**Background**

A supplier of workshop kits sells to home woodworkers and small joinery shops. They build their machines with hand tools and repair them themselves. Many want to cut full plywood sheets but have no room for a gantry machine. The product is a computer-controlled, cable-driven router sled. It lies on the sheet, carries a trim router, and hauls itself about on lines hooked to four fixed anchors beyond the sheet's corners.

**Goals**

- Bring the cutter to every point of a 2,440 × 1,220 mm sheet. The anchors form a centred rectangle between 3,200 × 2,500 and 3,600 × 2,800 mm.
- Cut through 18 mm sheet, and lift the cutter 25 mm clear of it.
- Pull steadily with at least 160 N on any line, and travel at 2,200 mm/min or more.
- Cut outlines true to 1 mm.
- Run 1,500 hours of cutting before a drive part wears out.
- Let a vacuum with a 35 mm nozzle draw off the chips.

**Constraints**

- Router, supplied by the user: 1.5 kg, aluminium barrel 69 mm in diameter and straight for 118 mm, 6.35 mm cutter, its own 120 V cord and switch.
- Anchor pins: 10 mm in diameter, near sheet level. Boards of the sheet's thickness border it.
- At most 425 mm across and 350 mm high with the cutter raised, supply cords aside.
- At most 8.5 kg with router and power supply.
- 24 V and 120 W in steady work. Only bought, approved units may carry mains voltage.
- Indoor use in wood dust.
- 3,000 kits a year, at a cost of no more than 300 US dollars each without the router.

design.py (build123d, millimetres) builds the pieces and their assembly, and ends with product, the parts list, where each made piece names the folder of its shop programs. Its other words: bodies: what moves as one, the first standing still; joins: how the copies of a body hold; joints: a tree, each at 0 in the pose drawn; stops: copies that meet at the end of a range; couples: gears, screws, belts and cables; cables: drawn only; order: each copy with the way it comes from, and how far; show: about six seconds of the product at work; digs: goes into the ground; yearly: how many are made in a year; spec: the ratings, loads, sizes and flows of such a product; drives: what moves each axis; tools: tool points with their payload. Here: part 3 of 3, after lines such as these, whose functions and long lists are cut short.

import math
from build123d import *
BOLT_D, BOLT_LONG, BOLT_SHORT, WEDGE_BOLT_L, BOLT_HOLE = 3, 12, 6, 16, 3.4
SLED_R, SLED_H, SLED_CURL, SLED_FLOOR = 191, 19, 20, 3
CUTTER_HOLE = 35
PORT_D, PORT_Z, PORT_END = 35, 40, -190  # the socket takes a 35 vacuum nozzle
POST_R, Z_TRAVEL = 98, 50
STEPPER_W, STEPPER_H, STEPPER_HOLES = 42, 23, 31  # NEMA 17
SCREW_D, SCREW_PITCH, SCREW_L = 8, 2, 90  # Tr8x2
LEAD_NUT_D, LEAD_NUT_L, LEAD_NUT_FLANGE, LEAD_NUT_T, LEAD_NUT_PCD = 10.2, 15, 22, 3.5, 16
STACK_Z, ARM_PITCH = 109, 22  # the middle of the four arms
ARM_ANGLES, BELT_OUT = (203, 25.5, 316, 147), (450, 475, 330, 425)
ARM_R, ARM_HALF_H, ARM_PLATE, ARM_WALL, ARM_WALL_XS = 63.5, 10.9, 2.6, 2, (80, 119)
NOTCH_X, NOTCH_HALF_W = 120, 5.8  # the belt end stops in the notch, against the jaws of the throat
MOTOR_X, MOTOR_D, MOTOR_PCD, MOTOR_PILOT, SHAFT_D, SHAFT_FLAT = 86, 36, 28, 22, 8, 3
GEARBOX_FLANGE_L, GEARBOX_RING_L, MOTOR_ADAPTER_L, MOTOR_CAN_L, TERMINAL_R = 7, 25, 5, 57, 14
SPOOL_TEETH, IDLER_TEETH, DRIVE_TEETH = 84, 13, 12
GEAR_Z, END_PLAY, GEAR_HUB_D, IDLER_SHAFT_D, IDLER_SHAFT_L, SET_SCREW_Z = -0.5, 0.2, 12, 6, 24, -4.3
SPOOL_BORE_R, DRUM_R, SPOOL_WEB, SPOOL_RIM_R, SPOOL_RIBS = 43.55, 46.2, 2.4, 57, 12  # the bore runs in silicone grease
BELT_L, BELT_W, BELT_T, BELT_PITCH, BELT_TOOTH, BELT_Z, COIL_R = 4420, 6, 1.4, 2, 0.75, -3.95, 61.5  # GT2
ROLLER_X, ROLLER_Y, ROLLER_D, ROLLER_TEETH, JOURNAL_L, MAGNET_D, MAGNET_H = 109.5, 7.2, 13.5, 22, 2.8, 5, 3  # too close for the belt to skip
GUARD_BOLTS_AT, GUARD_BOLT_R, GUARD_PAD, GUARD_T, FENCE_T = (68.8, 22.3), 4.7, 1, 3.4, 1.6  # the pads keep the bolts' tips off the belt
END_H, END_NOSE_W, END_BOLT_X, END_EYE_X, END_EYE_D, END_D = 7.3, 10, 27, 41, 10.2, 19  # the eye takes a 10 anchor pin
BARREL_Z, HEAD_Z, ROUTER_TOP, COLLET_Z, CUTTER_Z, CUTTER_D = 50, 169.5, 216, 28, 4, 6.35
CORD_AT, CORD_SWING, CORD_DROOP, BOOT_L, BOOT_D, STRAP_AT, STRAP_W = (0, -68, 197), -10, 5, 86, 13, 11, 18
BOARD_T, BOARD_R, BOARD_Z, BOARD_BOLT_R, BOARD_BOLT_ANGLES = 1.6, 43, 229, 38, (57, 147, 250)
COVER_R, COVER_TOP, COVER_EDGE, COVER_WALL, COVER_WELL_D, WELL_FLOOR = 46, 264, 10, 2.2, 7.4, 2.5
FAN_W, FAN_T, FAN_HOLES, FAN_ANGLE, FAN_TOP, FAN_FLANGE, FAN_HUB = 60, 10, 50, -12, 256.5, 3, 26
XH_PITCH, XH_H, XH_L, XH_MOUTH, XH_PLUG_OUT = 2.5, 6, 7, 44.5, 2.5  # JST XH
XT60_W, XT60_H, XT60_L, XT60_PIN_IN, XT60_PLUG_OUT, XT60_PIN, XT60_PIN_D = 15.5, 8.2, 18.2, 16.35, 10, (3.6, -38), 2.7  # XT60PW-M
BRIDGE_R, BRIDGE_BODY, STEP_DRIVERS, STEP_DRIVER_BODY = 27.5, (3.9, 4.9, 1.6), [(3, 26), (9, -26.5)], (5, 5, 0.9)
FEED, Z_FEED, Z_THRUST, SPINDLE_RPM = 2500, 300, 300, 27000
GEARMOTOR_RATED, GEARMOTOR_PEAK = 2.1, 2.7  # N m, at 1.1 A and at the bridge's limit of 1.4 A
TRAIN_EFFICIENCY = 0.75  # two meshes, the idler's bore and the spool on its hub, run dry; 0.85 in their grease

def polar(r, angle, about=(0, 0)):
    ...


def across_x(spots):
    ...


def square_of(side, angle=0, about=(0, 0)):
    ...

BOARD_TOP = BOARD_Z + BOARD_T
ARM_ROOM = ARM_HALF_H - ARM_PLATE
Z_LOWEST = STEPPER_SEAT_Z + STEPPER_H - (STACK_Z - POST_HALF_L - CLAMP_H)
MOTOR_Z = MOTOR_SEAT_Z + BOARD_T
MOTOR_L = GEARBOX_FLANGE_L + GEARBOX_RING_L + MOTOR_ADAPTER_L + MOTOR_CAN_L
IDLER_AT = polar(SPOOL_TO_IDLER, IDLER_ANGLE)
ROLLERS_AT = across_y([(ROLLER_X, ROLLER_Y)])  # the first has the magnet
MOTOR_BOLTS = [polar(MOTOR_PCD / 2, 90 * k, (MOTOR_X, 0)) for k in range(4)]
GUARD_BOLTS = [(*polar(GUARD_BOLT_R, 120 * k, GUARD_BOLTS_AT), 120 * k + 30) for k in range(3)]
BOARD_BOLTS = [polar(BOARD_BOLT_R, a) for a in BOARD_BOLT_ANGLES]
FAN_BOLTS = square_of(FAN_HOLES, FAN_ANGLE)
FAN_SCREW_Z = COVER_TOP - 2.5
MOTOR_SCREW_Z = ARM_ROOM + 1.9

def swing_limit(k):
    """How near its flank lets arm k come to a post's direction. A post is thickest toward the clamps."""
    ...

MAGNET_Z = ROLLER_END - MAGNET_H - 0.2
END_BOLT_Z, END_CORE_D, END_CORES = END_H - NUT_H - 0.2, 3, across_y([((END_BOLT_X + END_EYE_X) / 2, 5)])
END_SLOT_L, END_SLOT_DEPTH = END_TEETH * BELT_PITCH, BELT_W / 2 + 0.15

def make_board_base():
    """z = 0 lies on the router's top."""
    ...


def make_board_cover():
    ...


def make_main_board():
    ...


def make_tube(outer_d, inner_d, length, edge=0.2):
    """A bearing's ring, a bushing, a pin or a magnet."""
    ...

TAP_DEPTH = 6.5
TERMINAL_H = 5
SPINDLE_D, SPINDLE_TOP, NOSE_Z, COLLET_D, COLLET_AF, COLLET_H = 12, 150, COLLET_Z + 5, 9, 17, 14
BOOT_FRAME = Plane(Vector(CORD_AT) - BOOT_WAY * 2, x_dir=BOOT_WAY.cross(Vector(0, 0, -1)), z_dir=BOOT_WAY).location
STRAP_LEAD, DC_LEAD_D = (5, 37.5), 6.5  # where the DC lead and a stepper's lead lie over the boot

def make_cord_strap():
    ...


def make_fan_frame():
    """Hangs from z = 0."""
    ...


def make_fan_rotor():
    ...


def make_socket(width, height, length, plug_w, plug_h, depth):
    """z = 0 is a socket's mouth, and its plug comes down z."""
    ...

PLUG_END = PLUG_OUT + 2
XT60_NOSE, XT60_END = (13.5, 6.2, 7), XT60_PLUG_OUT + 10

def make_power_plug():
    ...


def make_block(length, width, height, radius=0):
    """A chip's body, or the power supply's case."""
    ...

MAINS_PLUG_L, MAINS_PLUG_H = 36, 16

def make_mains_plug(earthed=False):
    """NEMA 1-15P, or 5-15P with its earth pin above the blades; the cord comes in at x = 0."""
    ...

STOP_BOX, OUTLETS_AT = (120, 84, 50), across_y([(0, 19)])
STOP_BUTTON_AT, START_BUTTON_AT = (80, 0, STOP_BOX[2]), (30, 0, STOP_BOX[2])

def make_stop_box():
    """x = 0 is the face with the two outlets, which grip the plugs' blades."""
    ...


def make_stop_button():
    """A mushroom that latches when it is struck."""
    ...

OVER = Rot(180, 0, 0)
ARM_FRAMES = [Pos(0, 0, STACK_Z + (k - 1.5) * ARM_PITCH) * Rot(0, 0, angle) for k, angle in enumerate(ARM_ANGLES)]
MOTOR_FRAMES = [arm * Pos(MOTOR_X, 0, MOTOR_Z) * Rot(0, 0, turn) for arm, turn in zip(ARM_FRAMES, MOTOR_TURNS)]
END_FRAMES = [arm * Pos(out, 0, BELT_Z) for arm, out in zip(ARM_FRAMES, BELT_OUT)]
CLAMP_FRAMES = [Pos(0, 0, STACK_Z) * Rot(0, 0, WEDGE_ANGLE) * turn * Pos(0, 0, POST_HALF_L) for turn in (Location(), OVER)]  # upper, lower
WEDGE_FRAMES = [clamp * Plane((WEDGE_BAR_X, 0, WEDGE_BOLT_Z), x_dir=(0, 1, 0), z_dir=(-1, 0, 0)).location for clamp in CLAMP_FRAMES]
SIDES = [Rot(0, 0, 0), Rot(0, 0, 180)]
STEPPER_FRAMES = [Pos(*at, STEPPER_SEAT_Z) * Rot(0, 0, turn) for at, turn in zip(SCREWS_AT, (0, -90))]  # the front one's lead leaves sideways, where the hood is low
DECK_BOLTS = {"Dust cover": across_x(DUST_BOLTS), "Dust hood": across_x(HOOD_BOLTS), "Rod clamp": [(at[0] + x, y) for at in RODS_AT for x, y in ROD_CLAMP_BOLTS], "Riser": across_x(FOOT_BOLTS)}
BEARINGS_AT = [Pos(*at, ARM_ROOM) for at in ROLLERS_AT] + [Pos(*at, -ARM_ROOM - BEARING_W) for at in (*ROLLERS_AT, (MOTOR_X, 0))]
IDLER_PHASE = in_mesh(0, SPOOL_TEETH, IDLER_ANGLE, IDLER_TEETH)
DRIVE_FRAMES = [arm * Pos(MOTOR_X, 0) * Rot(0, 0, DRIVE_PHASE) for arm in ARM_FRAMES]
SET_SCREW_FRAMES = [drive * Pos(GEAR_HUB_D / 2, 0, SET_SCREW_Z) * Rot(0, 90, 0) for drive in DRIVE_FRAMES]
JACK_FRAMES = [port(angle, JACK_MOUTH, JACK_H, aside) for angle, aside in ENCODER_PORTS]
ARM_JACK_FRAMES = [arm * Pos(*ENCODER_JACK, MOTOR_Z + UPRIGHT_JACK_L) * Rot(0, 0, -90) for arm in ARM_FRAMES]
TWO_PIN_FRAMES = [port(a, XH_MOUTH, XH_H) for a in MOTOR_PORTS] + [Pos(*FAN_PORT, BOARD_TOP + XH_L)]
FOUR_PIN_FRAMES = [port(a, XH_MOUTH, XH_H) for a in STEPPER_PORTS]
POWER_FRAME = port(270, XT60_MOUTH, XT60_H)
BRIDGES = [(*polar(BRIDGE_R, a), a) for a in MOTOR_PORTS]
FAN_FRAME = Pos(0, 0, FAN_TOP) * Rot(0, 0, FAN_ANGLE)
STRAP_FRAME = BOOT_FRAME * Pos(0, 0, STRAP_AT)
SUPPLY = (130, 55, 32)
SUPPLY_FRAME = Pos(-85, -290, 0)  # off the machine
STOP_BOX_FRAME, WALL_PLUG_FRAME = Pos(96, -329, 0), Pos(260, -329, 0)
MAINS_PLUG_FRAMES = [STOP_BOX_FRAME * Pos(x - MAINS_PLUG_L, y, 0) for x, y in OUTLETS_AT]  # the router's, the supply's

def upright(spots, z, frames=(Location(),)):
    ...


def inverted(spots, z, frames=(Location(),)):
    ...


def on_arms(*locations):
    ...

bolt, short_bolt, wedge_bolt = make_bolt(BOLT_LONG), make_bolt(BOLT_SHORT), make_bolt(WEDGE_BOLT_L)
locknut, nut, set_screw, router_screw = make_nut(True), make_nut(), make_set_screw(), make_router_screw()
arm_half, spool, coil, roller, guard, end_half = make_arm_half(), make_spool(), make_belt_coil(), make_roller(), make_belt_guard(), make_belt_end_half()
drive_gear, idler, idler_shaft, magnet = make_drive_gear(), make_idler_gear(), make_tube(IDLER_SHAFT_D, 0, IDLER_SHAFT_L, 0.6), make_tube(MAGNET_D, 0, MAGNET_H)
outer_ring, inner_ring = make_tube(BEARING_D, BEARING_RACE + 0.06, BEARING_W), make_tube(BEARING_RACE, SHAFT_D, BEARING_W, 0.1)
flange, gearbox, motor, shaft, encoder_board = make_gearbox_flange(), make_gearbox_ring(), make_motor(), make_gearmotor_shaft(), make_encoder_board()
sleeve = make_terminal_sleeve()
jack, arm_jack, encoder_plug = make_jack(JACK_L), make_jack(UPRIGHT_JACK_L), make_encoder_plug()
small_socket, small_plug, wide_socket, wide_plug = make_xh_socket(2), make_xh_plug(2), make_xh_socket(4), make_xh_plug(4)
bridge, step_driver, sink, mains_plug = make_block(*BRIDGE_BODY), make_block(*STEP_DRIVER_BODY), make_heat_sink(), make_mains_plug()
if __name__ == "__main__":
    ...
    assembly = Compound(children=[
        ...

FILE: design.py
        *[at * Pos(0, 0, GEARBOX_FLANGE_L + GEARBOX_RING_L) * motor for at in MOTOR_FRAMES],  # Belt motor
        *[at * sleeve for at in upright(across_x([(TERMINAL_R, 0)]), MOTOR_L - 0.5, MOTOR_FRAMES)],  # Terminal sleeve
        *[at * Pos(0, 0, MOTOR_Z) * shaft for at in DRIVE_FRAMES],  # Gearmotor shaft
        *[at * bolt for at in inverted(MOTOR_BOLTS, MOTOR_SCREW_Z, ARM_FRAMES)],  # Gearmotor bolt
        *[at * drive_gear for at in DRIVE_FRAMES],  # Drive gear
        *[at * set_screw for at in SET_SCREW_FRAMES],  # Set screw
        *[at * idler_shaft for at in on_arms(Pos(*IDLER_AT, -IDLER_SHAFT_L / 2))],  # Idler shaft
        *[at * idler for at in on_arms(Pos(*IDLER_AT) * Rot(0, 0, IDLER_PHASE))],  # Idler gear
        *[at * spool for at in ARM_FRAMES],  # Spool
        *[at * coil for at in ARM_FRAMES],  # Wound belt
        *[at * roller for at in upright(ROLLERS_AT, 0, ARM_FRAMES)],  # Roller
        *[at * magnet for at in upright(ROLLERS_AT[:1], MAGNET_Z, ARM_FRAMES)],  # Encoder magnet
        *[at * outer_ring for at in on_arms(*BEARINGS_AT)],  # Bearing outer ring
        *[at * inner_ring for at in on_arms(*BEARINGS_AT)],  # Bearing inner ring
        *[at * guard for at in ARM_FRAMES],  # Belt guard
        *[at * bolt for at in upright(GUARD_BOLTS, ARM_HALF_H + GUARD_PAD, ARM_FRAMES)],  # Guard bolt
        *[at * locknut for at in inverted(GUARD_BOLTS, ARM_ROOM - GUARD_T, ARM_FRAMES)],  # Guard nut
        *[at * turn * end_half for at in END_FRAMES for turn in (Location(), OVER)],  # Belt end half
        *[at * bolt for at in upright([(END_BOLT_X, 0)], END_BOLT_Z, END_FRAMES)],  # Belt end bolt
        *[at * nut for at in inverted([(END_BOLT_X, 0)], -END_BOLT_Z, END_FRAMES)],  # Belt end nut
        Pos(0, 0, ROUTER_TOP) * make_board_base(),  # Board base-1
        Pos(0, 0, BOARD_Z) * make_main_board(),  # Main board-1
        *[at * jack for at in JACK_FRAMES],  # Main board jack
        *[at * small_socket for at in TWO_PIN_FRAMES],  # Motor socket
        *[at * wide_socket for at in FOUR_PIN_FRAMES],  # Stepper socket
        POWER_FRAME * make_socket(XT60_W, XT60_H, XT60_L, *XT60_NOSE),  # Power socket-1
        *[at * bridge for at in upright(BRIDGES, BOARD_TOP)],  # Motor driver
        *[at * step_driver for at in upright(STEP_DRIVERS, BOARD_TOP)],  # Stepper driver
        *[at * sink for at in upright(BRIDGES, BOARD_TOP + BRIDGE_BODY[2]) + upright(STEP_DRIVERS, BOARD_TOP + STEP_DRIVER_BODY[2])],  # Heat sink
        Location() * make_board_cover(),  # Board cover-1
        *[at * bolt for at in upright(BOARD_BOLTS, BOARD_TOP + WELL_FLOOR)],  # Cover bolt
        *[at * locknut for at in inverted(BOARD_BOLTS, BOARD_Z - WELL_FLOOR)],  # Cover nut
        FAN_FRAME * make_fan_frame(),  # Fan frame-1
        FAN_FRAME * make_fan_rotor(),  # Fan rotor-1
        *[at * bolt for at in upright(FAN_BOLTS, FAN_SCREW_Z)],  # Fan bolt
        *[at * locknut for at in inverted(square_of(FAN_HOLES), -FAN_FLANGE, [FAN_FRAME])],  # Fan nut
        *[at * encoder_plug for at in JACK_FRAMES + ARM_JACK_FRAMES],  # Encoder plug
        *[at * small_plug for at in TWO_PIN_FRAMES],  # Motor plug
        *[at * wide_plug for at in FOUR_PIN_FRAMES],  # Stepper plug
        POWER_FRAME * make_power_plug(),  # Power plug-1
        STRAP_FRAME * make_cord_strap(),  # Cord strap-1
        SUPPLY_FRAME * make_block(*SUPPLY, 6),  # Power supply-1
        STOP_BOX_FRAME * make_stop_box(),  # Stop box-1
        STOP_BOX_FRAME * Pos(*STOP_BUTTON_AT) * make_stop_button(),  # Stop button-1
        STOP_BOX_FRAME * Pos(*START_BUTTON_AT) * make_tube(18, 0, 4, 0.6),  # Start button-1
        WALL_PLUG_FRAME * make_mains_plug(True),  # Wall plug-1
        *[at * mains_plug for at in MAINS_PLUG_FRAMES],  # Mains plug
    ])


# The product

UP, DOWN = [0, 0, 1], [0, 0, -1]
ARMS = range(len(ARM_ANGLES))


def point(frame, x=0, y=0, z=0):
    return [round(v, 3) for v in (frame * Pos(x, y, z)).position]


def way(frame, x=0, y=0, z=0):
    return [round(v, 5) for v in (frame * Pos(x, y, z)).position - frame.position]


def copies(name, count, lot=0):
    """The names of a lot of copies: copies("Arm bolt", 9, 1) are the second arm's."""
    return [f"{name}-{lot * count + k + 1}" for k in range(count)]


def one(name, k):
    return f"{name}-{k + 1}"


def put(names, source, travel=30):
    return {"put": [names] if isinstance(names, str) else names, "from": source, "travel": travel}


def group(name, first, steps, source, travel):
    """Builds a group aside, and puts it."""
    return [{"group": name, "steps": [{"put": [first] if isinstance(first, str) else first}, *steps]}, put("@" + name, source, travel)]


def made(name, material, finish, **more):
    return {name: {"folder": name.lower().replace(" ", "_"), "material": material, "finish": finish, **more}}


def bought(what, *parts, **more):
    """parts: (name, finish, material, grams)"""
    return {name: {"bought": what, "finish": finish, "material": material, "grams": grams, **more} for name, finish, material, grams in parts}


def thread(male, d, pitch, spot, z0, z1):
    return {"male": male, "d": d, "pitch": pitch, "from": [*spot, z0], "to": [*spot, z1]}


BLACK, WHITE, STEEL, STAINLESS = "#1b1b1d plastic", "#ecebe4 plastic", "steel C45", "stainless steel"
pieces = {}
for piece in ("Sled", "Rod clamp", "Riser", "Riser top", "Post half", "Router clamp", "Clamp wedge", "Roller", "Belt end half", "Board cover"):
    pieces |= made(piece, "PBT-GF30", BLACK)
pieces |= made("Spool", "PA6-GF30", BLACK)  # glass-filled nylon for its teeth, which bear the belt's pull for hours
for piece in ("Belt guard", "Board base"):
    pieces |= made(piece, "PC", BLACK)
pieces |= made("Dust hood", "ABS", BLACK)
pieces |= made("Arm half", "acetal (POM)", BLACK) | made("Dust cover", "acrylic", "clear") | made("Guide rod", "hardened shaft steel", "polished steel")
pieces |= made("Drive gear", "sintered steel", "steel", threads=[{"male": False, "d": BOLT_D, "pitch": 0.5, "from": [GEAR_HUB_D / 2, 0, SET_SCREW_Z], "to": [SHAFT_FLAT, 0, SET_SCREW_Z]}])
pieces |= made("Idler gear", "sintered steel", "steel") | made("Main board", "FR4", "black plastic") | made("Encoder board", "FR4", "black plastic")
for use in ("Sled", "Riser top", "Wedge", "Post", "Clamp", "Flange", "Arm", "Guard", "Cover", "Belt end", "Fan"):
    pieces[use + " bolt"] = {"bought": "ISO7380 M3x16" if use == "Wedge" else "ISO7380 M3x12", "finish": STAINLESS}
    pieces[use + " nut"] = {"bought": "ISO4032 M3" if use == "Belt end" else "ISO10511 M3", "finish": STAINLESS}
# The next three have no locknut, and are bought with a dry nylon patch: liquid thread lock would crack the mouldings
pieces["Gearmotor bolt"] = {"bought": "ISO7380 M3x12", "finish": STAINLESS}
pieces["Stepper screw"] = {"bought": "ISO7380 M3x6", "finish": STAINLESS}
pieces["Set screw"] = {"bought": "ISO4026 M3x3"}
pieces["Idler shaft"] = {"bought": "hardened and ground dowel pin ISO 8734 6x24", "finish": "steel", "material": "bearing steel 100Cr6"}
pieces["Encoder magnet"] = {"bought": "MAGNET 5x3"}  # magnetised across its diameter
pieces |= bought("stepper motor NEMA 17, 42 x 23, 1 A, 0.17 N m, for rear mounting (M3 in the rear bell, flush shaft face), with Tr8x2 lead screw", ("Stepper", "#202022 paint", STEEL, 130), ("Lead screw", STAINLESS, "stainless steel 304", 45))
pieces["Stepper"]["threads"] = [thread(False, BOLT_D, 0.5, spot, 0, TAP_DEPTH) for spot in square_of(STEPPER_HOLES)]
pieces["Lead screw"]["threads"] = [thread(True, SCREW_D, SCREW_PITCH, (0, 0), STEPPER_H + SCREW_L, STEPPER_H)]
pieces |= bought("flanged nut Tr8x2", ("Lead screw nut", BLACK, "acetal (POM)", 2), threads=[thread(False, SCREW_D, SCREW_PITCH, (0, 0), -LEAD_NUT_T, LEAD_NUT_L - LEAD_NUT_T)])
pieces |= bought("linear ball bushing LM10UU 10x19x29", ("Linear bushing", "steel", "bearing steel 100Cr6", 30))
pieces |= bought("ball bearing MR148ZZ 8x14x4", ("Bearing outer ring", "steel", "bearing steel 100Cr6", 1.4), ("Bearing inner ring", "steel", "bearing steel 100Cr6", 0.7))
pieces |= bought("brushed DC motor 555, 24 V 20 W, with suppression capacitors and 36 mm planetary gearbox 100:1, 2.1 N m rated, 4 N m peak, 61 rpm",
                 ("Gearbox flange", "zinc steel", "aluminium A380", 20), ("Gearbox", "blackened steel", STEEL, 125), ("Belt motor", "zinc steel", "steel DC01", 235), ("Gearmotor shaft", "steel", STEEL, 30),
                 ("Terminal sleeve", BLACK, "PVC", 0.1))
pieces["Gearbox flange"]["threads"] = [thread(False, BOLT_D, 0.5, polar(MOTOR_PCD / 2, 90 * k), 0, TAP_DEPTH) for k in range(4)]
pieces |= bought("open toothed belt GT2 x 6, polyurethane with steel cords, 4.42 m", ("Wound belt", WHITE, "TPU", 55))
pieces |= bought("trim router, double insulated, 69 mm body, motor 120 V 900 W, 16000 to 27000 rpm",
                 ("Router barrel", "aluminium", "aluminium A380", 800), ("Router head", "#f2b705 plastic", "PA6-GF30", 250), ("Router spindle", "steel", STEEL, 410),
                 ("Router screw", "blackened steel", STEEL, 0.5), ("Router speed dial", BLACK, "PA6", 5), ("Router switch", "#55565a plastic", "PA6", 1.5), ("Router cord boot", "black rubber", "PVC", 20))
pieces |= bought("carbide router bit 6.35, two flutes", ("Cutter", "steel", "tool steel O1", 9))
pieces |= bought("spring collet 6.35 with clamp nut M12x1", ("Collet", "blackened steel", "spring steel", 14), threads=[thread(False, SPINDLE_D, 1, (0, 0), COLLET_Z + COLLET_H, NOSE_Z)])
pieces["Router spindle"]["threads"] = [thread(True, SPINDLE_D, 1, (0, 0), NOSE_Z + 12, NOSE_Z)]
pieces |= bought("fan 60 x 60 x 10 with brushless motor, 24 V 2 W", ("Fan frame", BLACK, "PBT-GF30", 16), ("Fan rotor", BLACK, "PBT-GF30", 9))
pieces |= bought("RJ45 jack, side entry", ("Main board jack", BLACK, "PBT-GF30", 3)) | bought("RJ45 jack, top entry", ("Encoder board jack", BLACK, "PBT-GF30", 3))
pieces |= bought("RJ45 plug with moulded boot, on its patch cable", ("Encoder plug", "#2a2a2d plastic", "PC", 5))
pieces |= bought("socket JST XH 2 pins, 3 A", ("Motor socket", WHITE, "PA6", 0.4)) | bought("plug JST XH 2 pins, 3 A", ("Motor plug", WHITE, "PA6", 0.3))
pieces |= bought("socket JST XH 4 pins, 3 A", ("Stepper socket", WHITE, "PA6", 0.7)) | bought("plug JST XH 4 pins, 3 A", ("Stepper plug", WHITE, "PA6", 0.5))
pieces |= bought("socket XT60PW-M, 30 A", ("Power socket", "#f5b81c plastic", "PA6", 5)) | bought("plug XT60H-F with cap, 30 A", ("Power plug", "#5c6068 plastic", "PA6", 6))
pieces |= bought("H bridge chip DRV8870DDA, 3.6 A", ("Motor driver", BLACK, "bakelite", 0.1)) | bought("stepper driver chip TMC2209, 2 A", ("Stepper driver", BLACK, "bakelite", 0.1))
pieces |= bought("self-adhesive heat sink 8 x 8 x 5", ("Heat sink", "black anodised aluminium", "aluminium 6063-T6", 0.5))
pieces |= bought("hook and loop strap 18 wide", ("Cord strap", "black fabric", "fabric", 2))
pieces |= bought("desktop power supply, double insulated, 100 to 240 V in, 24 V 6 A out, shuts off on overload", ("Power supply", BLACK, "PC V0", 420))
pieces |= bought("moulded mains plug NEMA 1-15P, 120 V", ("Mains plug", BLACK, "PVC", 20))
pieces |= bought("approved outlet box with two NEMA 5-15R outlets, latching stop button and separate start button, 120 V 15 A",
                 ("Stop box", "#f2b705 plastic", "PC V0", 450), ("Stop button", "#c4161c plastic", "PA6", 25), ("Start button", "#2f8f46 plastic", "PA6", 5))
pieces |= bought("moulded mains plug NEMA 5-15P, 120 V, on the stop box's cord", ("Wall plug", BLACK, "PVC", 40))

SOLDERED = [*copies("Main board jack", 4), *copies("Motor socket", 5), *copies("Stepper socket", 2), "Power socket-1", *copies("Motor driver", 4), *copies("Stepper driver", 2)]
ROUTER = ["Router barrel-1", "Router head-1", *copies("Router screw", 4), "Router speed dial-1", "Router switch-1", "Router cord boot-1"]
bodies = {
    "sled": ["Sled-1"],
    "carriage": [
        *ROUTER, *copies("Router clamp", 2), *copies("Clamp wedge", 2), *copies("Post half", 8), *copies("Linear bushing", 4), *copies("Lead screw nut", 2),
        *[name for use, count in (("Wedge", 4), ("Post", 8), ("Clamp", 24), ("Flange", 4), ("Cover", 3), ("Fan", 4)) for kind in (" bolt", " nut") for name in copies(use + kind, count)],
        "Board base-1", "Main board-1", *SOLDERED, *copies("Heat sink", 6), "Board cover-1", "Fan frame-1",
        *copies("Encoder plug", 4), *copies("Motor plug", 5), *copies("Stepper plug", 2), "Power plug-1", "Cord strap-1"],
    "spindle": ["Router spindle-1", "Collet-1", "Cutter-1"],
    "fan": ["Fan rotor-1"],
    "screw 1": ["Lead screw-1"],
    "screw 2": ["Lead screw-2"],
}
joins = [
    # each rod is tapped into a slit cone and shut in by the riser top
    *[[name, "Sled-1", "press"] for name in copies("Guide rod", 2) + copies("Rod clamp", 2)],
    *[[name, "Router barrel-1", "clamp"] for name in copies("Router clamp", 2) + copies("Clamp wedge", 2)],
    *[[one("Linear bushing", k), one("Post half", half), "press"] for k, half in enumerate((0, 1, 4, 5))],  # and shut in by the router clamps
    ["Collet-1", "Cutter-1", "clamp"],
    ["Board base-1", "Router head-1", "snap"],
    *[[name, "Main board-1", "solder"] for name in SOLDERED],
    *[[sink, chip, "glue"] for sink, chip in zip(copies("Heat sink", 6), SOLDERED[-6:])],
    *[[plug, jack, "snap"] for plug, jack in zip(copies("Encoder plug", 8), copies("Main board jack", 4) + copies("Encoder board jack", 4))],
    # these plugs hold by their sprung contacts and small ribs
    *[[one(kind + " plug", k), one(kind + " socket", k), "press"] for kind, count in (("Motor", 5), ("Stepper", 2), ("Power", 1)) for k in range(count)],
    *[[name, "Stop box-1", "press"] for name in copies("Mains plug", 2)],
    ["Cord strap-1", "Router cord boot-1", "tie"],
]


def hinge(name, on, moves, at, **more):
    return {"name": name, "type": "hinge", "on": on, "moves": moves, "at": at, "axis": UP, **more}


joints = [
    {"name": "z", "type": "slide", "on": "sled", "moves": "carriage", "at": [POST_R, 0, STACK_Z], "axis": UP, "range": [Z_LOWEST, Z_LOWEST + Z_TRAVEL]},
    *[hinge(f"screw {k + 1}", "sled", f"screw {k + 1}", point(STEPPER_FRAMES[k], z=STEPPER_H / 2)) for k in range(2)],
    hinge("spindle", "carriage", "spindle", [0, 0, BARREL_Z + 10]),
    hinge("fan", "carriage", "fan", point(FAN_FRAME, z=-1.5)),
]
stops = [{"joint": "z", "at": Z_LOWEST, "between": ["Router clamp-2", "Stepper-1"]}, {"joint": "z", "at": Z_LOWEST + Z_TRAVEL, "between": ["Router clamp-1", "Riser top-1"]}]
couples = [{"follows": f"screw {k + 1}", "drive": "z", "ratio": -360 / SCREW_PITCH, "between": [one("Lead screw", k), one("Lead screw nut", k)]} for k in range(2)]
drives = [
    {"joint": "z", "by": ["Stepper-1", "Lead screw-1"], "rated": Z_THRUST, "peak": Z_THRUST, "speed": Z_FEED / 60},  # both steppers together, named by one
    {"joint": "spindle", "by": ["Router barrel-1", "Router spindle-1"], "rated": 0.2, "peak": 0.4, "speed": SPINDLE_RPM * 6},
    {"joint": "fan", "by": ["Fan frame-1", "Fan rotor-1"], "rated": 0.002, "peak": 0.004, "speed": 4500 * 6},
]

BELT_PER_DEGREE = math.radians(COIL_R)
for k in ARMS:
    n, arm = k + 1, ARM_FRAMES[k]
    upper, lower = copies("Arm half", 2, k)
    outer, inner, rollers = copies("Bearing outer ring", 5, k), copies("Bearing inner ring", 5, k), copies("Roller", 2, k)
    bodies |= {
        f"arm {n}": [upper, lower, *outer, one("Encoder plug", 4 + k), *copies("Gearmotor bolt", 4, k), *copies("Terminal sleeve", 2, k),
                     *[name for kind in (" bolt", " nut") for name in copies("Arm" + kind, 9, k) + copies("Guard" + kind, 3, k)],
                     *[one(name, k) for name in ("Encoder board", "Encoder board jack", "Gearbox flange", "Gearbox", "Belt motor", "Idler shaft", "Belt guard")]],
        f"spool {n}": [one("Spool", k), one("Wound belt", k)],
        f"idler {n}": [one("Idler gear", k)],
        f"drive gear {n}": [one("Gearmotor shaft", k), one("Drive gear", k), one("Set screw", k), inner[4]],
        f"encoder roller {n}": [rollers[0], one("Encoder magnet", k), inner[0], inner[2]],
        f"back roller {n}": [rollers[1], inner[1], inner[3]],
        f"belt end {n}": [*copies("Belt end half", 2, k), one("Belt end bolt", k), one("Belt end nut", k)],
    }
    joins += [
        # the bearings are shut in between lip and shoulder
        *[[name, half, "press"] for name, half in zip(outer, (upper, upper, lower, lower, lower))],
        *[[name, journal, "press"] for name, journal in zip(inner, (*rollers, *rollers, one("Gearmotor shaft", k)))],
        *[[one("Idler shaft", k), half, "press"] for half in (upper, lower)],
        [one("Encoder magnet", k), rollers[0], "glue"],
        [one("Wound belt", k), one("Spool", k), "glue"],  # a drop keeps its end in the toothed slot, which bears the pull
        [one("Encoder board jack", k), one("Encoder board", k), "solder"],
    ]
    # each arm meets a post's tube just before its gearmotor would meet the upper clamp
    limit = swing_limit(k)
    quarter, into = divmod(ARM_ANGLES[k], 90)
    swing = [round(limit - into, 1), round(90 - limit - into, 1)]
    # the range is the whole belt, though a last turn must stay on the drum
    wound_in = NOTCH_X - BELT_OUT[k]
    belt_range = [wound_in, wound_in + BELT_L]
    joints += [
        hinge(f"swivel {n}", "carriage", f"arm {n}", point(arm), range=swing, holds_by="load"),
        hinge(f"spool {n}", f"arm {n}", f"spool {n}", point(arm), range=[round(-v / BELT_PER_DEGREE, 2) for v in belt_range[::-1]]),
        hinge(f"idler {n}", f"arm {n}", f"idler {n}", point(arm, *IDLER_AT)),
        hinge(f"drive gear {n}", f"arm {n}", f"drive gear {n}", point(arm, MOTOR_X)),
        # the belt's teeth turn the first roller, and its back the second
        hinge(f"encoder roller {n}", f"arm {n}", f"encoder roller {n}", point(arm, *ROLLERS_AT[0])),
        hinge(f"back roller {n}", f"arm {n}", f"back roller {n}", point(arm, *ROLLERS_AT[1])),
        # the belt end hangs on its belt alone
        {"name": f"belt {n}", "type": "slide", "on": f"arm {n}", "moves": f"belt end {n}", "at": point(END_FRAMES[k]), "axis": way(arm, x=1), "range": belt_range},
    ]
    stops += [{"joint": f"swivel {n}", "at": at, "between": [lower if k < 2 else upper, one("Post half", 2 * (int(quarter + side) % 4) + k // 2)]} for side, at in enumerate(swing)]
    stops += [{"joint": f"belt {n}", "at": wound_in, "between": [one("Belt end half", 2 * k + 1), lower]}]
    couples += [
        {"follows": f"idler {n}", "drive": f"spool {n}", "ratio": -SPOOL_TEETH / IDLER_TEETH, "between": [one("Idler gear", k), one("Spool", k)]},
        {"follows": f"drive gear {n}", "drive": f"idler {n}", "ratio": -IDLER_TEETH / DRIVE_TEETH, "between": [one("Drive gear", k), one("Idler gear", k)]},
        # the coil shrinks to the drum as it pays out, which the rollers' count makes up for
        {"follows": f"belt {n}", "drive": f"spool {n}", "ratio": -BELT_PER_DEGREE, "cable": True},
    ]
    # the rated pull of 178 N asks 10.9 N m on the fullest coil that leaves belt to reach an anchor
    rated, peak = (round(torque * SPOOL_TEETH / DRIVE_TEETH * TRAIN_EFFICIENCY, 1) for torque in (GEARMOTOR_RATED, GEARMOTOR_PEAK))
    drives += [{"joint": f"spool {n}", "by": [one("Gearbox flange", k), one("Gearmotor shaft", k)], "rated": rated, "peak": peak, "speed": round(FEED / 60 / math.radians(DRUM_R))}]

def cable(d, finish, *stations):
    """stations: (body, point), or (body, point, direction) where the direction is given."""
    through = []
    for k, (body, at, *given) in enumerate(stations):
        before, after = (Vector(stations[min(max(k + step, 0), len(stations) - 1)][1]) for step in (-1, 1))
        ahead = given[0] if given else list(((after - Vector(at)).normalized() + (Vector(at) - before).normalized()).normalized())
        through.append([body, list(at), [round(v, 4) for v in ahead]])
    return {"d": d, "finish": finish, "through": through}


def leaves(body, frame, z, x=0):
    return body, point(frame, x, 0, z), way(frame, z=1)


def enters(body, frame, z, x=0):
    return body, point(frame, x, 0, z), way(frame, z=-1)


ENCODER_LOOPS = [
    [(-109, -11, 233), (-136, -22, 220), (-156, -43, 202), (-153, -61, 186), (-134, -65, 174), (-113, -57, 164)],
    [(104, 11, 235), (134, 22, 226), (157, 44, 212), (160, 69, 202), (142, 79, 196), (119, 68, 189)],
    [(110, -11, 236), (137, -21, 231), (152, -43, 224), (146, -69, 218), (124, -82, 215), (103, -80, 212)],
    [(-107, 10, 236), (-139, 20, 233), (-160, 42, 230), (-162, 63, 230), (-143, 75, 232), (-116, 68, 232)],
]
STEPPER_LOOPS = [
    [(2, 150, 32), (6, 180, 75), (10, 186, 135), (4, 140, 198), (-1, 92, 228)],
    [(42, -106, 37), (42, -140, 62), (20, -174, 90), (14, -176, 125), (12, -150, 190), *[point(STRAP_FRAME, STRAP_LEAD[0] + 3.5, STRAP_LEAD[1], z) for z in (STRAP_W, 0)], (17, -63, 234)],
]
LEAD_RISES = (30, 38, 26, 20)  # each motor's leads arch this high over it, for the arm's swing
BELT_LEAVES = math.degrees(math.atan2(ROLLER_Y, ROLLER_X) + math.acos((COIL_R + ROLLER_Y) / math.hypot(ROLLER_X, ROLLER_Y)))

# Rails: 24 V 6 A from the power supply through the XT60 plug and Q2, which blocks crossed poles; 3.3 V 1 A from the main board's step-down converter, behind F7 (1 A).
# Belt motors 1 to 4, 1.4 A peak each: H bridges U3 to U6 behind F1 to F4 (2 A), a red and a black lead each from the sockets J2 to J5.
# Steppers, 1 A a phase: drivers U7 and U8 behind F5 and F6 (2 A), a sleeved lead of four cores each from J6 and J7.
# Belt encoders, 3.3 V and I2C: multiplexer U9, a patch cable each from J8 to J11.
# Fan, 24 V behind F8 (0.5 A): switched by Q1, from J12. Router: its own mains cord and switch. Router and power supply both plug into the stop box. The machine has no brake.
cables = []
for k in ARMS:
    arm, on, tangent = ARM_FRAMES[k], f"arm {k + 1}", polar(1, BELT_LEAVES - 90)
    cables.append(cable(BELT_T, WHITE,
                        (f"spool {k + 1}", point(arm, *polar(COIL_R, BELT_LEAVES), BELT_Z), way(arm, *tangent)),
                        (on, point(arm, *polar(6, BELT_LEAVES - 90, polar(COIL_R, BELT_LEAVES)), BELT_Z), way(arm, *tangent)),
                        (on, point(arm, *polar(-ROLLER_Y, BELT_LEAVES, ROLLERS_AT[0]), BELT_Z), way(arm, *tangent)),
                        (on, point(arm, ROLLER_X, 0, BELT_Z), way(arm, x=1)),
                        (f"belt end {k + 1}", point(END_FRAMES[k], END_SLOT_L), way(arm, x=1))))
    loop = [("carriage" if i < 3 else on, at) for i, at in enumerate(ENCODER_LOOPS[k])]
    cables.append(cable(5.5, "black rubber", leaves("carriage", JACK_FRAMES[k], PLUG_END), *loop, enters(on, ARM_JACK_FRAMES[k], PLUG_END)))
    for side, colour in ((1, "red plastic"), (-1, "black plastic")):
        top = MOTOR_L + TERMINAL_H
        cables.append(cable(2, colour, leaves(on, MOTOR_FRAMES[k], top, side * TERMINAL_R),
                            (on, point(arm, MOTOR_X - 8, side, MOTOR_Z + top + LEAD_RISES[k] + side)),
                            enters("carriage", TWO_PIN_FRAMES[k], XH_PLUG_OUT + 9, side * XH_PITCH / 2), enters("carriage", TWO_PIN_FRAMES[k], XH_PLUG_OUT, side * XH_PITCH / 2)))
for k, loop in enumerate(STEPPER_LOOPS):
    outlet = STEPPER_FRAMES[k] * Pos(0, STEPPER_W / 2, STEPPER_H - 4) * Rot(-90, 0, 0)
    cables.append(cable(4, "black fabric", leaves("sled", outlet, 2.5), *[("sled" if at[2] < 150 else "carriage", at) for at in loop], enters("carriage", FOUR_PIN_FRAMES[k], XH_PLUG_OUT)))
for side, colour in ((1, "red plastic"), (-1, "black plastic")):
    cables.append(cable(1, colour, ("carriage", point(FAN_FRAME, side * XH_PITCH / 2 - 2, 9, -FAN_T), [-0.3, 0, -1]), enters("carriage", TWO_PIN_FRAMES[4], XH_PLUG_OUT, side * XH_PITCH / 2)))
cables += [
    cable(DC_LEAD_D, "black rubber", leaves("carriage", POWER_FRAME, XT60_END), ("carriage", point(STRAP_FRAME, STRAP_LEAD[0] - 3, STRAP_LEAD[1], STRAP_W), way(STRAP_FRAME, z=1)),
          ("carriage", (0, -171, 195)), ("sled", (8, -232, 70)), ("sled", point(SUPPLY_FRAME, SUPPLY[0] / 2, 0, SUPPLY[2] / 2), [-1, 0, 0])),
    cable(8, "black rubber", leaves("carriage", BOOT_FRAME, BOOT_L), ("carriage", (-12, -190, 160)), ("sled", (-6, -240, 55)), ("sled", (20, -300, 10)),
          ("sled", point(MAINS_PLUG_FRAMES[0], z=MAINS_PLUG_H / 2), way(MAINS_PLUG_FRAMES[0], x=1))),
    cable(6, "black rubber", ("sled", point(SUPPLY_FRAME, -SUPPLY[0] / 2, 0, MAINS_PLUG_H / 2), [-1, 0, 0]), ("sled", (-179, -319, 8), [0, -1, 0]), ("sled", (-150, -348, 8), [1, 0, 0]),
          ("sled", point(MAINS_PLUG_FRAMES[1], z=MAINS_PLUG_H / 2), [1, 0, 0])),
    cable(8, "black rubber", ("sled", point(STOP_BOX_FRAME, STOP_BOX[0], 0, MAINS_PLUG_H / 2), [1, 0, 0]), ("sled", point(WALL_PLUG_FRAME, z=MAINS_PLUG_H / 2), [1, 0, 0])),
]


def arm_order(k):
    """An arm is built on the half that carries the motor."""
    upper, lower = copies("Arm half", 2, k)
    outer, inner, rollers = copies("Bearing outer ring", 5, k), copies("Bearing inner ring", 5, k), copies("Roller", 2, k)
    return group(f"arm {k + 1}", upper, [
        put(copies("Arm nut", 9, k), UP),
        *group(f"encoder {k + 1}", one("Encoder board", k), [put(one("Encoder board jack", k), UP)], UP, 30),
        put([one(name, k) for name in ("Gearbox flange", "Gearbox", "Belt motor", "Gearmotor shaft")] + copies("Terminal sleeve", 2, k), UP, 50),
        put(copies("Gearmotor bolt", 4, k), DOWN),
        put(one("Drive gear", k), DOWN),
        put(one("Set screw", k), way(SET_SCREW_FRAMES[k], z=1)),
        put(outer[:2] + inner[:2], DOWN),
        put(one("Idler shaft", k), DOWN),
        put(one("Idler gear", k), DOWN),
        put(one("Belt guard", k), DOWN),
        put(copies("Guard nut", 3, k), DOWN),
        put(copies("Guard bolt", 3, k), UP),
        *group(f"spool {k + 1}", one("Spool", k), [put(one("Wound belt", k), DOWN) | {"in_place": "wound"}], DOWN, 30),
        *group(f"encoder roller {k + 1}", rollers[0], [put(one("Encoder magnet", k), UP)], DOWN, 30),
        put(rollers[1], DOWN),
        *group(f"lower half {k + 1}", lower, [put(outer[2:] + inner[2:], UP)], DOWN, 40),
        put(copies("Arm bolt", 9, k), DOWN),
    ], DOWN, 260)


def clamp_order(k):
    out = way(WEDGE_FRAMES[k], z=-1)
    return [put(copies("Wedge nut", 2, k), way(CLAMP_FRAMES[k], z=1)), put(one("Clamp wedge", k), out), put(copies("Wedge bolt", 2, k), out)]


def post_order(k):
    lower, upper = copies("Post half", 2, k)
    bushings = [] if k % 2 else [put(name, source, 40) for name, source in zip(copies("Linear bushing", 2, k // 2), (DOWN, UP))]
    return group(f"post {k + 1}", lower, [
        put(copies("Clamp nut", 3, 2 * k), UP, 50),
        put(copies("Post nut", 2, k), DOWN, 50),
        *group(f"post top {k + 1}", upper, [put(copies("Clamp nut", 3, 2 * k + 1), DOWN, 50)], UP, 30),
        put(copies("Post bolt", 2, k), UP, 60),
        *bushings,
    ], DOWN, 130)


sled_bolts = copies("Sled bolt", sum(map(len, DECK_BOLTS.values())))
first_riser_bolt = len(sled_bolts) - len(DECK_BOLTS["Riser"])
order = [
    {"put": ["Sled-1"]},
    put(copies("Sled nut", len(sled_bolts)), DOWN),
    *[put([one("Stepper", k), one("Lead screw", k)], UP) for k in range(2)],
    put(copies("Stepper screw", 8), DOWN),
    put("Dust cover-1", UP, 130),
    put("Dust hood-1", UP, 130),
    put(copies("Guide rod", 2), UP, 40),
    put(copies("Rod clamp", 2), UP, 210),
    put(sled_bolts[:first_riser_bolt], UP),
    # the carriage slides down the rods, and the lead screws are turned to draw it in
    *group("carriage", ROUTER + ["Router spindle-1"], [
        put("Collet-1", DOWN),
        put("Cutter-1", DOWN),
        *group("upper clamp", "Router clamp-1", [
            *clamp_order(0),
            *[step for k in range(4) for step in post_order(k)],
            put([name for k in range(4) for name in copies("Clamp bolt", 3, 2 * k + 1)], UP),
        ], DOWN, 180),
        *[step for k in reversed(ARMS) for step in arm_order(k)],
        *group("lower clamp", "Router clamp-2", [*clamp_order(1), put(copies("Lead screw nut", 2), DOWN), put(copies("Flange nut", 4), UP), put(copies("Flange bolt", 4), DOWN)], DOWN, 80),
        put([name for k in range(4) for name in copies("Clamp bolt", 3, 2 * k)], DOWN),
    ], UP, 220),
    put(copies("Riser", 2), UP),
    put(sled_bolts[first_riser_bolt:], UP),
    *[put(copies("Riser top nut", 8)[first::2][lot * 2:lot * 2 + 2], way(SIDES[lot], y=1 - 2 * first), 15) for lot in range(2) for first in range(2)],
    put(copies("Riser top", 2), UP),
    put(copies("Riser top bolt", 8), UP),
    *group("board base", "Board base-1", [put(copies("Cover nut", 3), DOWN)], UP, 30),
    *group("main board", "Main board-1", [put(SOLDERED, UP), put(copies("Heat sink", 6), UP)], UP, 30),
    put("Motor plug-5", UP),
    *group("cover", "Board cover-1", [put(["Fan frame-1", "Fan rotor-1"], DOWN, 40), put(copies("Fan nut", 4), DOWN), put(copies("Fan bolt", 4), UP)], UP, 40),
    put(copies("Cover bolt", 3), UP, 45),
    *[put(one("Encoder plug", k), way(frame, z=1), 14) for k, frame in enumerate(JACK_FRAMES + ARM_JACK_FRAMES)],
    *[put(one("Motor plug", k), way(frame, z=1), 8) for k, frame in enumerate(TWO_PIN_FRAMES[:4])],
    *[put(one("Stepper plug", k), way(frame, z=1), 8) for k, frame in enumerate(FOUR_PIN_FRAMES)],
    put("Power plug-1", way(POWER_FRAME, z=1), 10),
    {"put": ["Cord strap-1"], "in_place": "wound"},
    *[step for k in ARMS for step in group(f"belt end {k + 1}", one("Belt end half", 2 * k + 1), [put(one("Belt end half", 2 * k), UP), put(one("Belt end nut", k), DOWN), put(one("Belt end bolt", k), UP)], UP, 30)],
    put("Power supply-1", UP),
    put(["Stop box-1", "Stop button-1", "Start button-1"], UP),
    put(copies("Mains plug", 2), [-1, 0, 0]),
    put("Wall plug-1", UP),
]


def feed(x, y, yaw, z, second, seconds):
    """The joints when the sled has gone to x, y on the sheet, seen from the sled: the belt ends are the fixed anchors."""
    move = {"z": z, "spindle": 1500 * second, "fan": 1000 * second}
    for k in ARMS:
        anchor_x, anchor_y = polar(BELT_OUT[k], ARM_ANGLES[k], (-x, -y))
        paid_out = math.hypot(anchor_x, anchor_y) - BELT_OUT[k]
        rolled = 360 * paid_out / (ROLLER_TEETH * BELT_PITCH)
        move |= {f"swivel {k + 1}": round(math.degrees(math.atan2(anchor_y, anchor_x)) % 360 - ARM_ANGLES[k] - yaw, 1),
                 f"spool {k + 1}": round(-paid_out / BELT_PER_DEGREE, 1), f"encoder roller {k + 1}": round(rolled), f"back roller {k + 1}": round(-rolled)}
    return {"move": move, "seconds": seconds}


PATH = [(-70, -25, -2, 15, 1), (-70, -25, -2, -20, 0.8), (70, 25, -2, -20, 1.6), (-20, 20, -4, -20, 1.2), (-70, -25, -2, -20, 0.9), (0, 0, 0, 0, 1)]
show = [{"light": True, "seconds": 0.3}] + [feed(*stage[:4], sum(s[4] for s in PATH[:k + 1]), stage[4]) for k, stage in enumerate(PATH)]

product = {
    "name": "Cable-driven CNC router sled",
    "yearly": 3000,
    "pieces": pieces,
    "bodies": bodies,
    "joins": joins,
    "joints": joints,
    "stops": stops,
    "couples": couples,
    "drives": drives,
    "tools": [{"on": "Cutter-1", "at": [0, 0, CUTTER_Z], "payload_kg": 1.5}],
    "cables": cables,
    "order": order,
    "show": show,
    "digs": ["Cutter-1"],
    "spec": {
        "grams": 7880,
        "volts": 24,
        "watts": 120,
        "mates": [["Stepper-1", "NEMA 17"]],
        "flows": [{"of": "air", "in": [CUTTER_HOLE / 3, 0, SLED_FLOOR / 2], "out": [0, PORT_END + 3, PORT_Z], "bore": 6}],  # a vacuum draws the chips under cover and hood to the port
    },
}
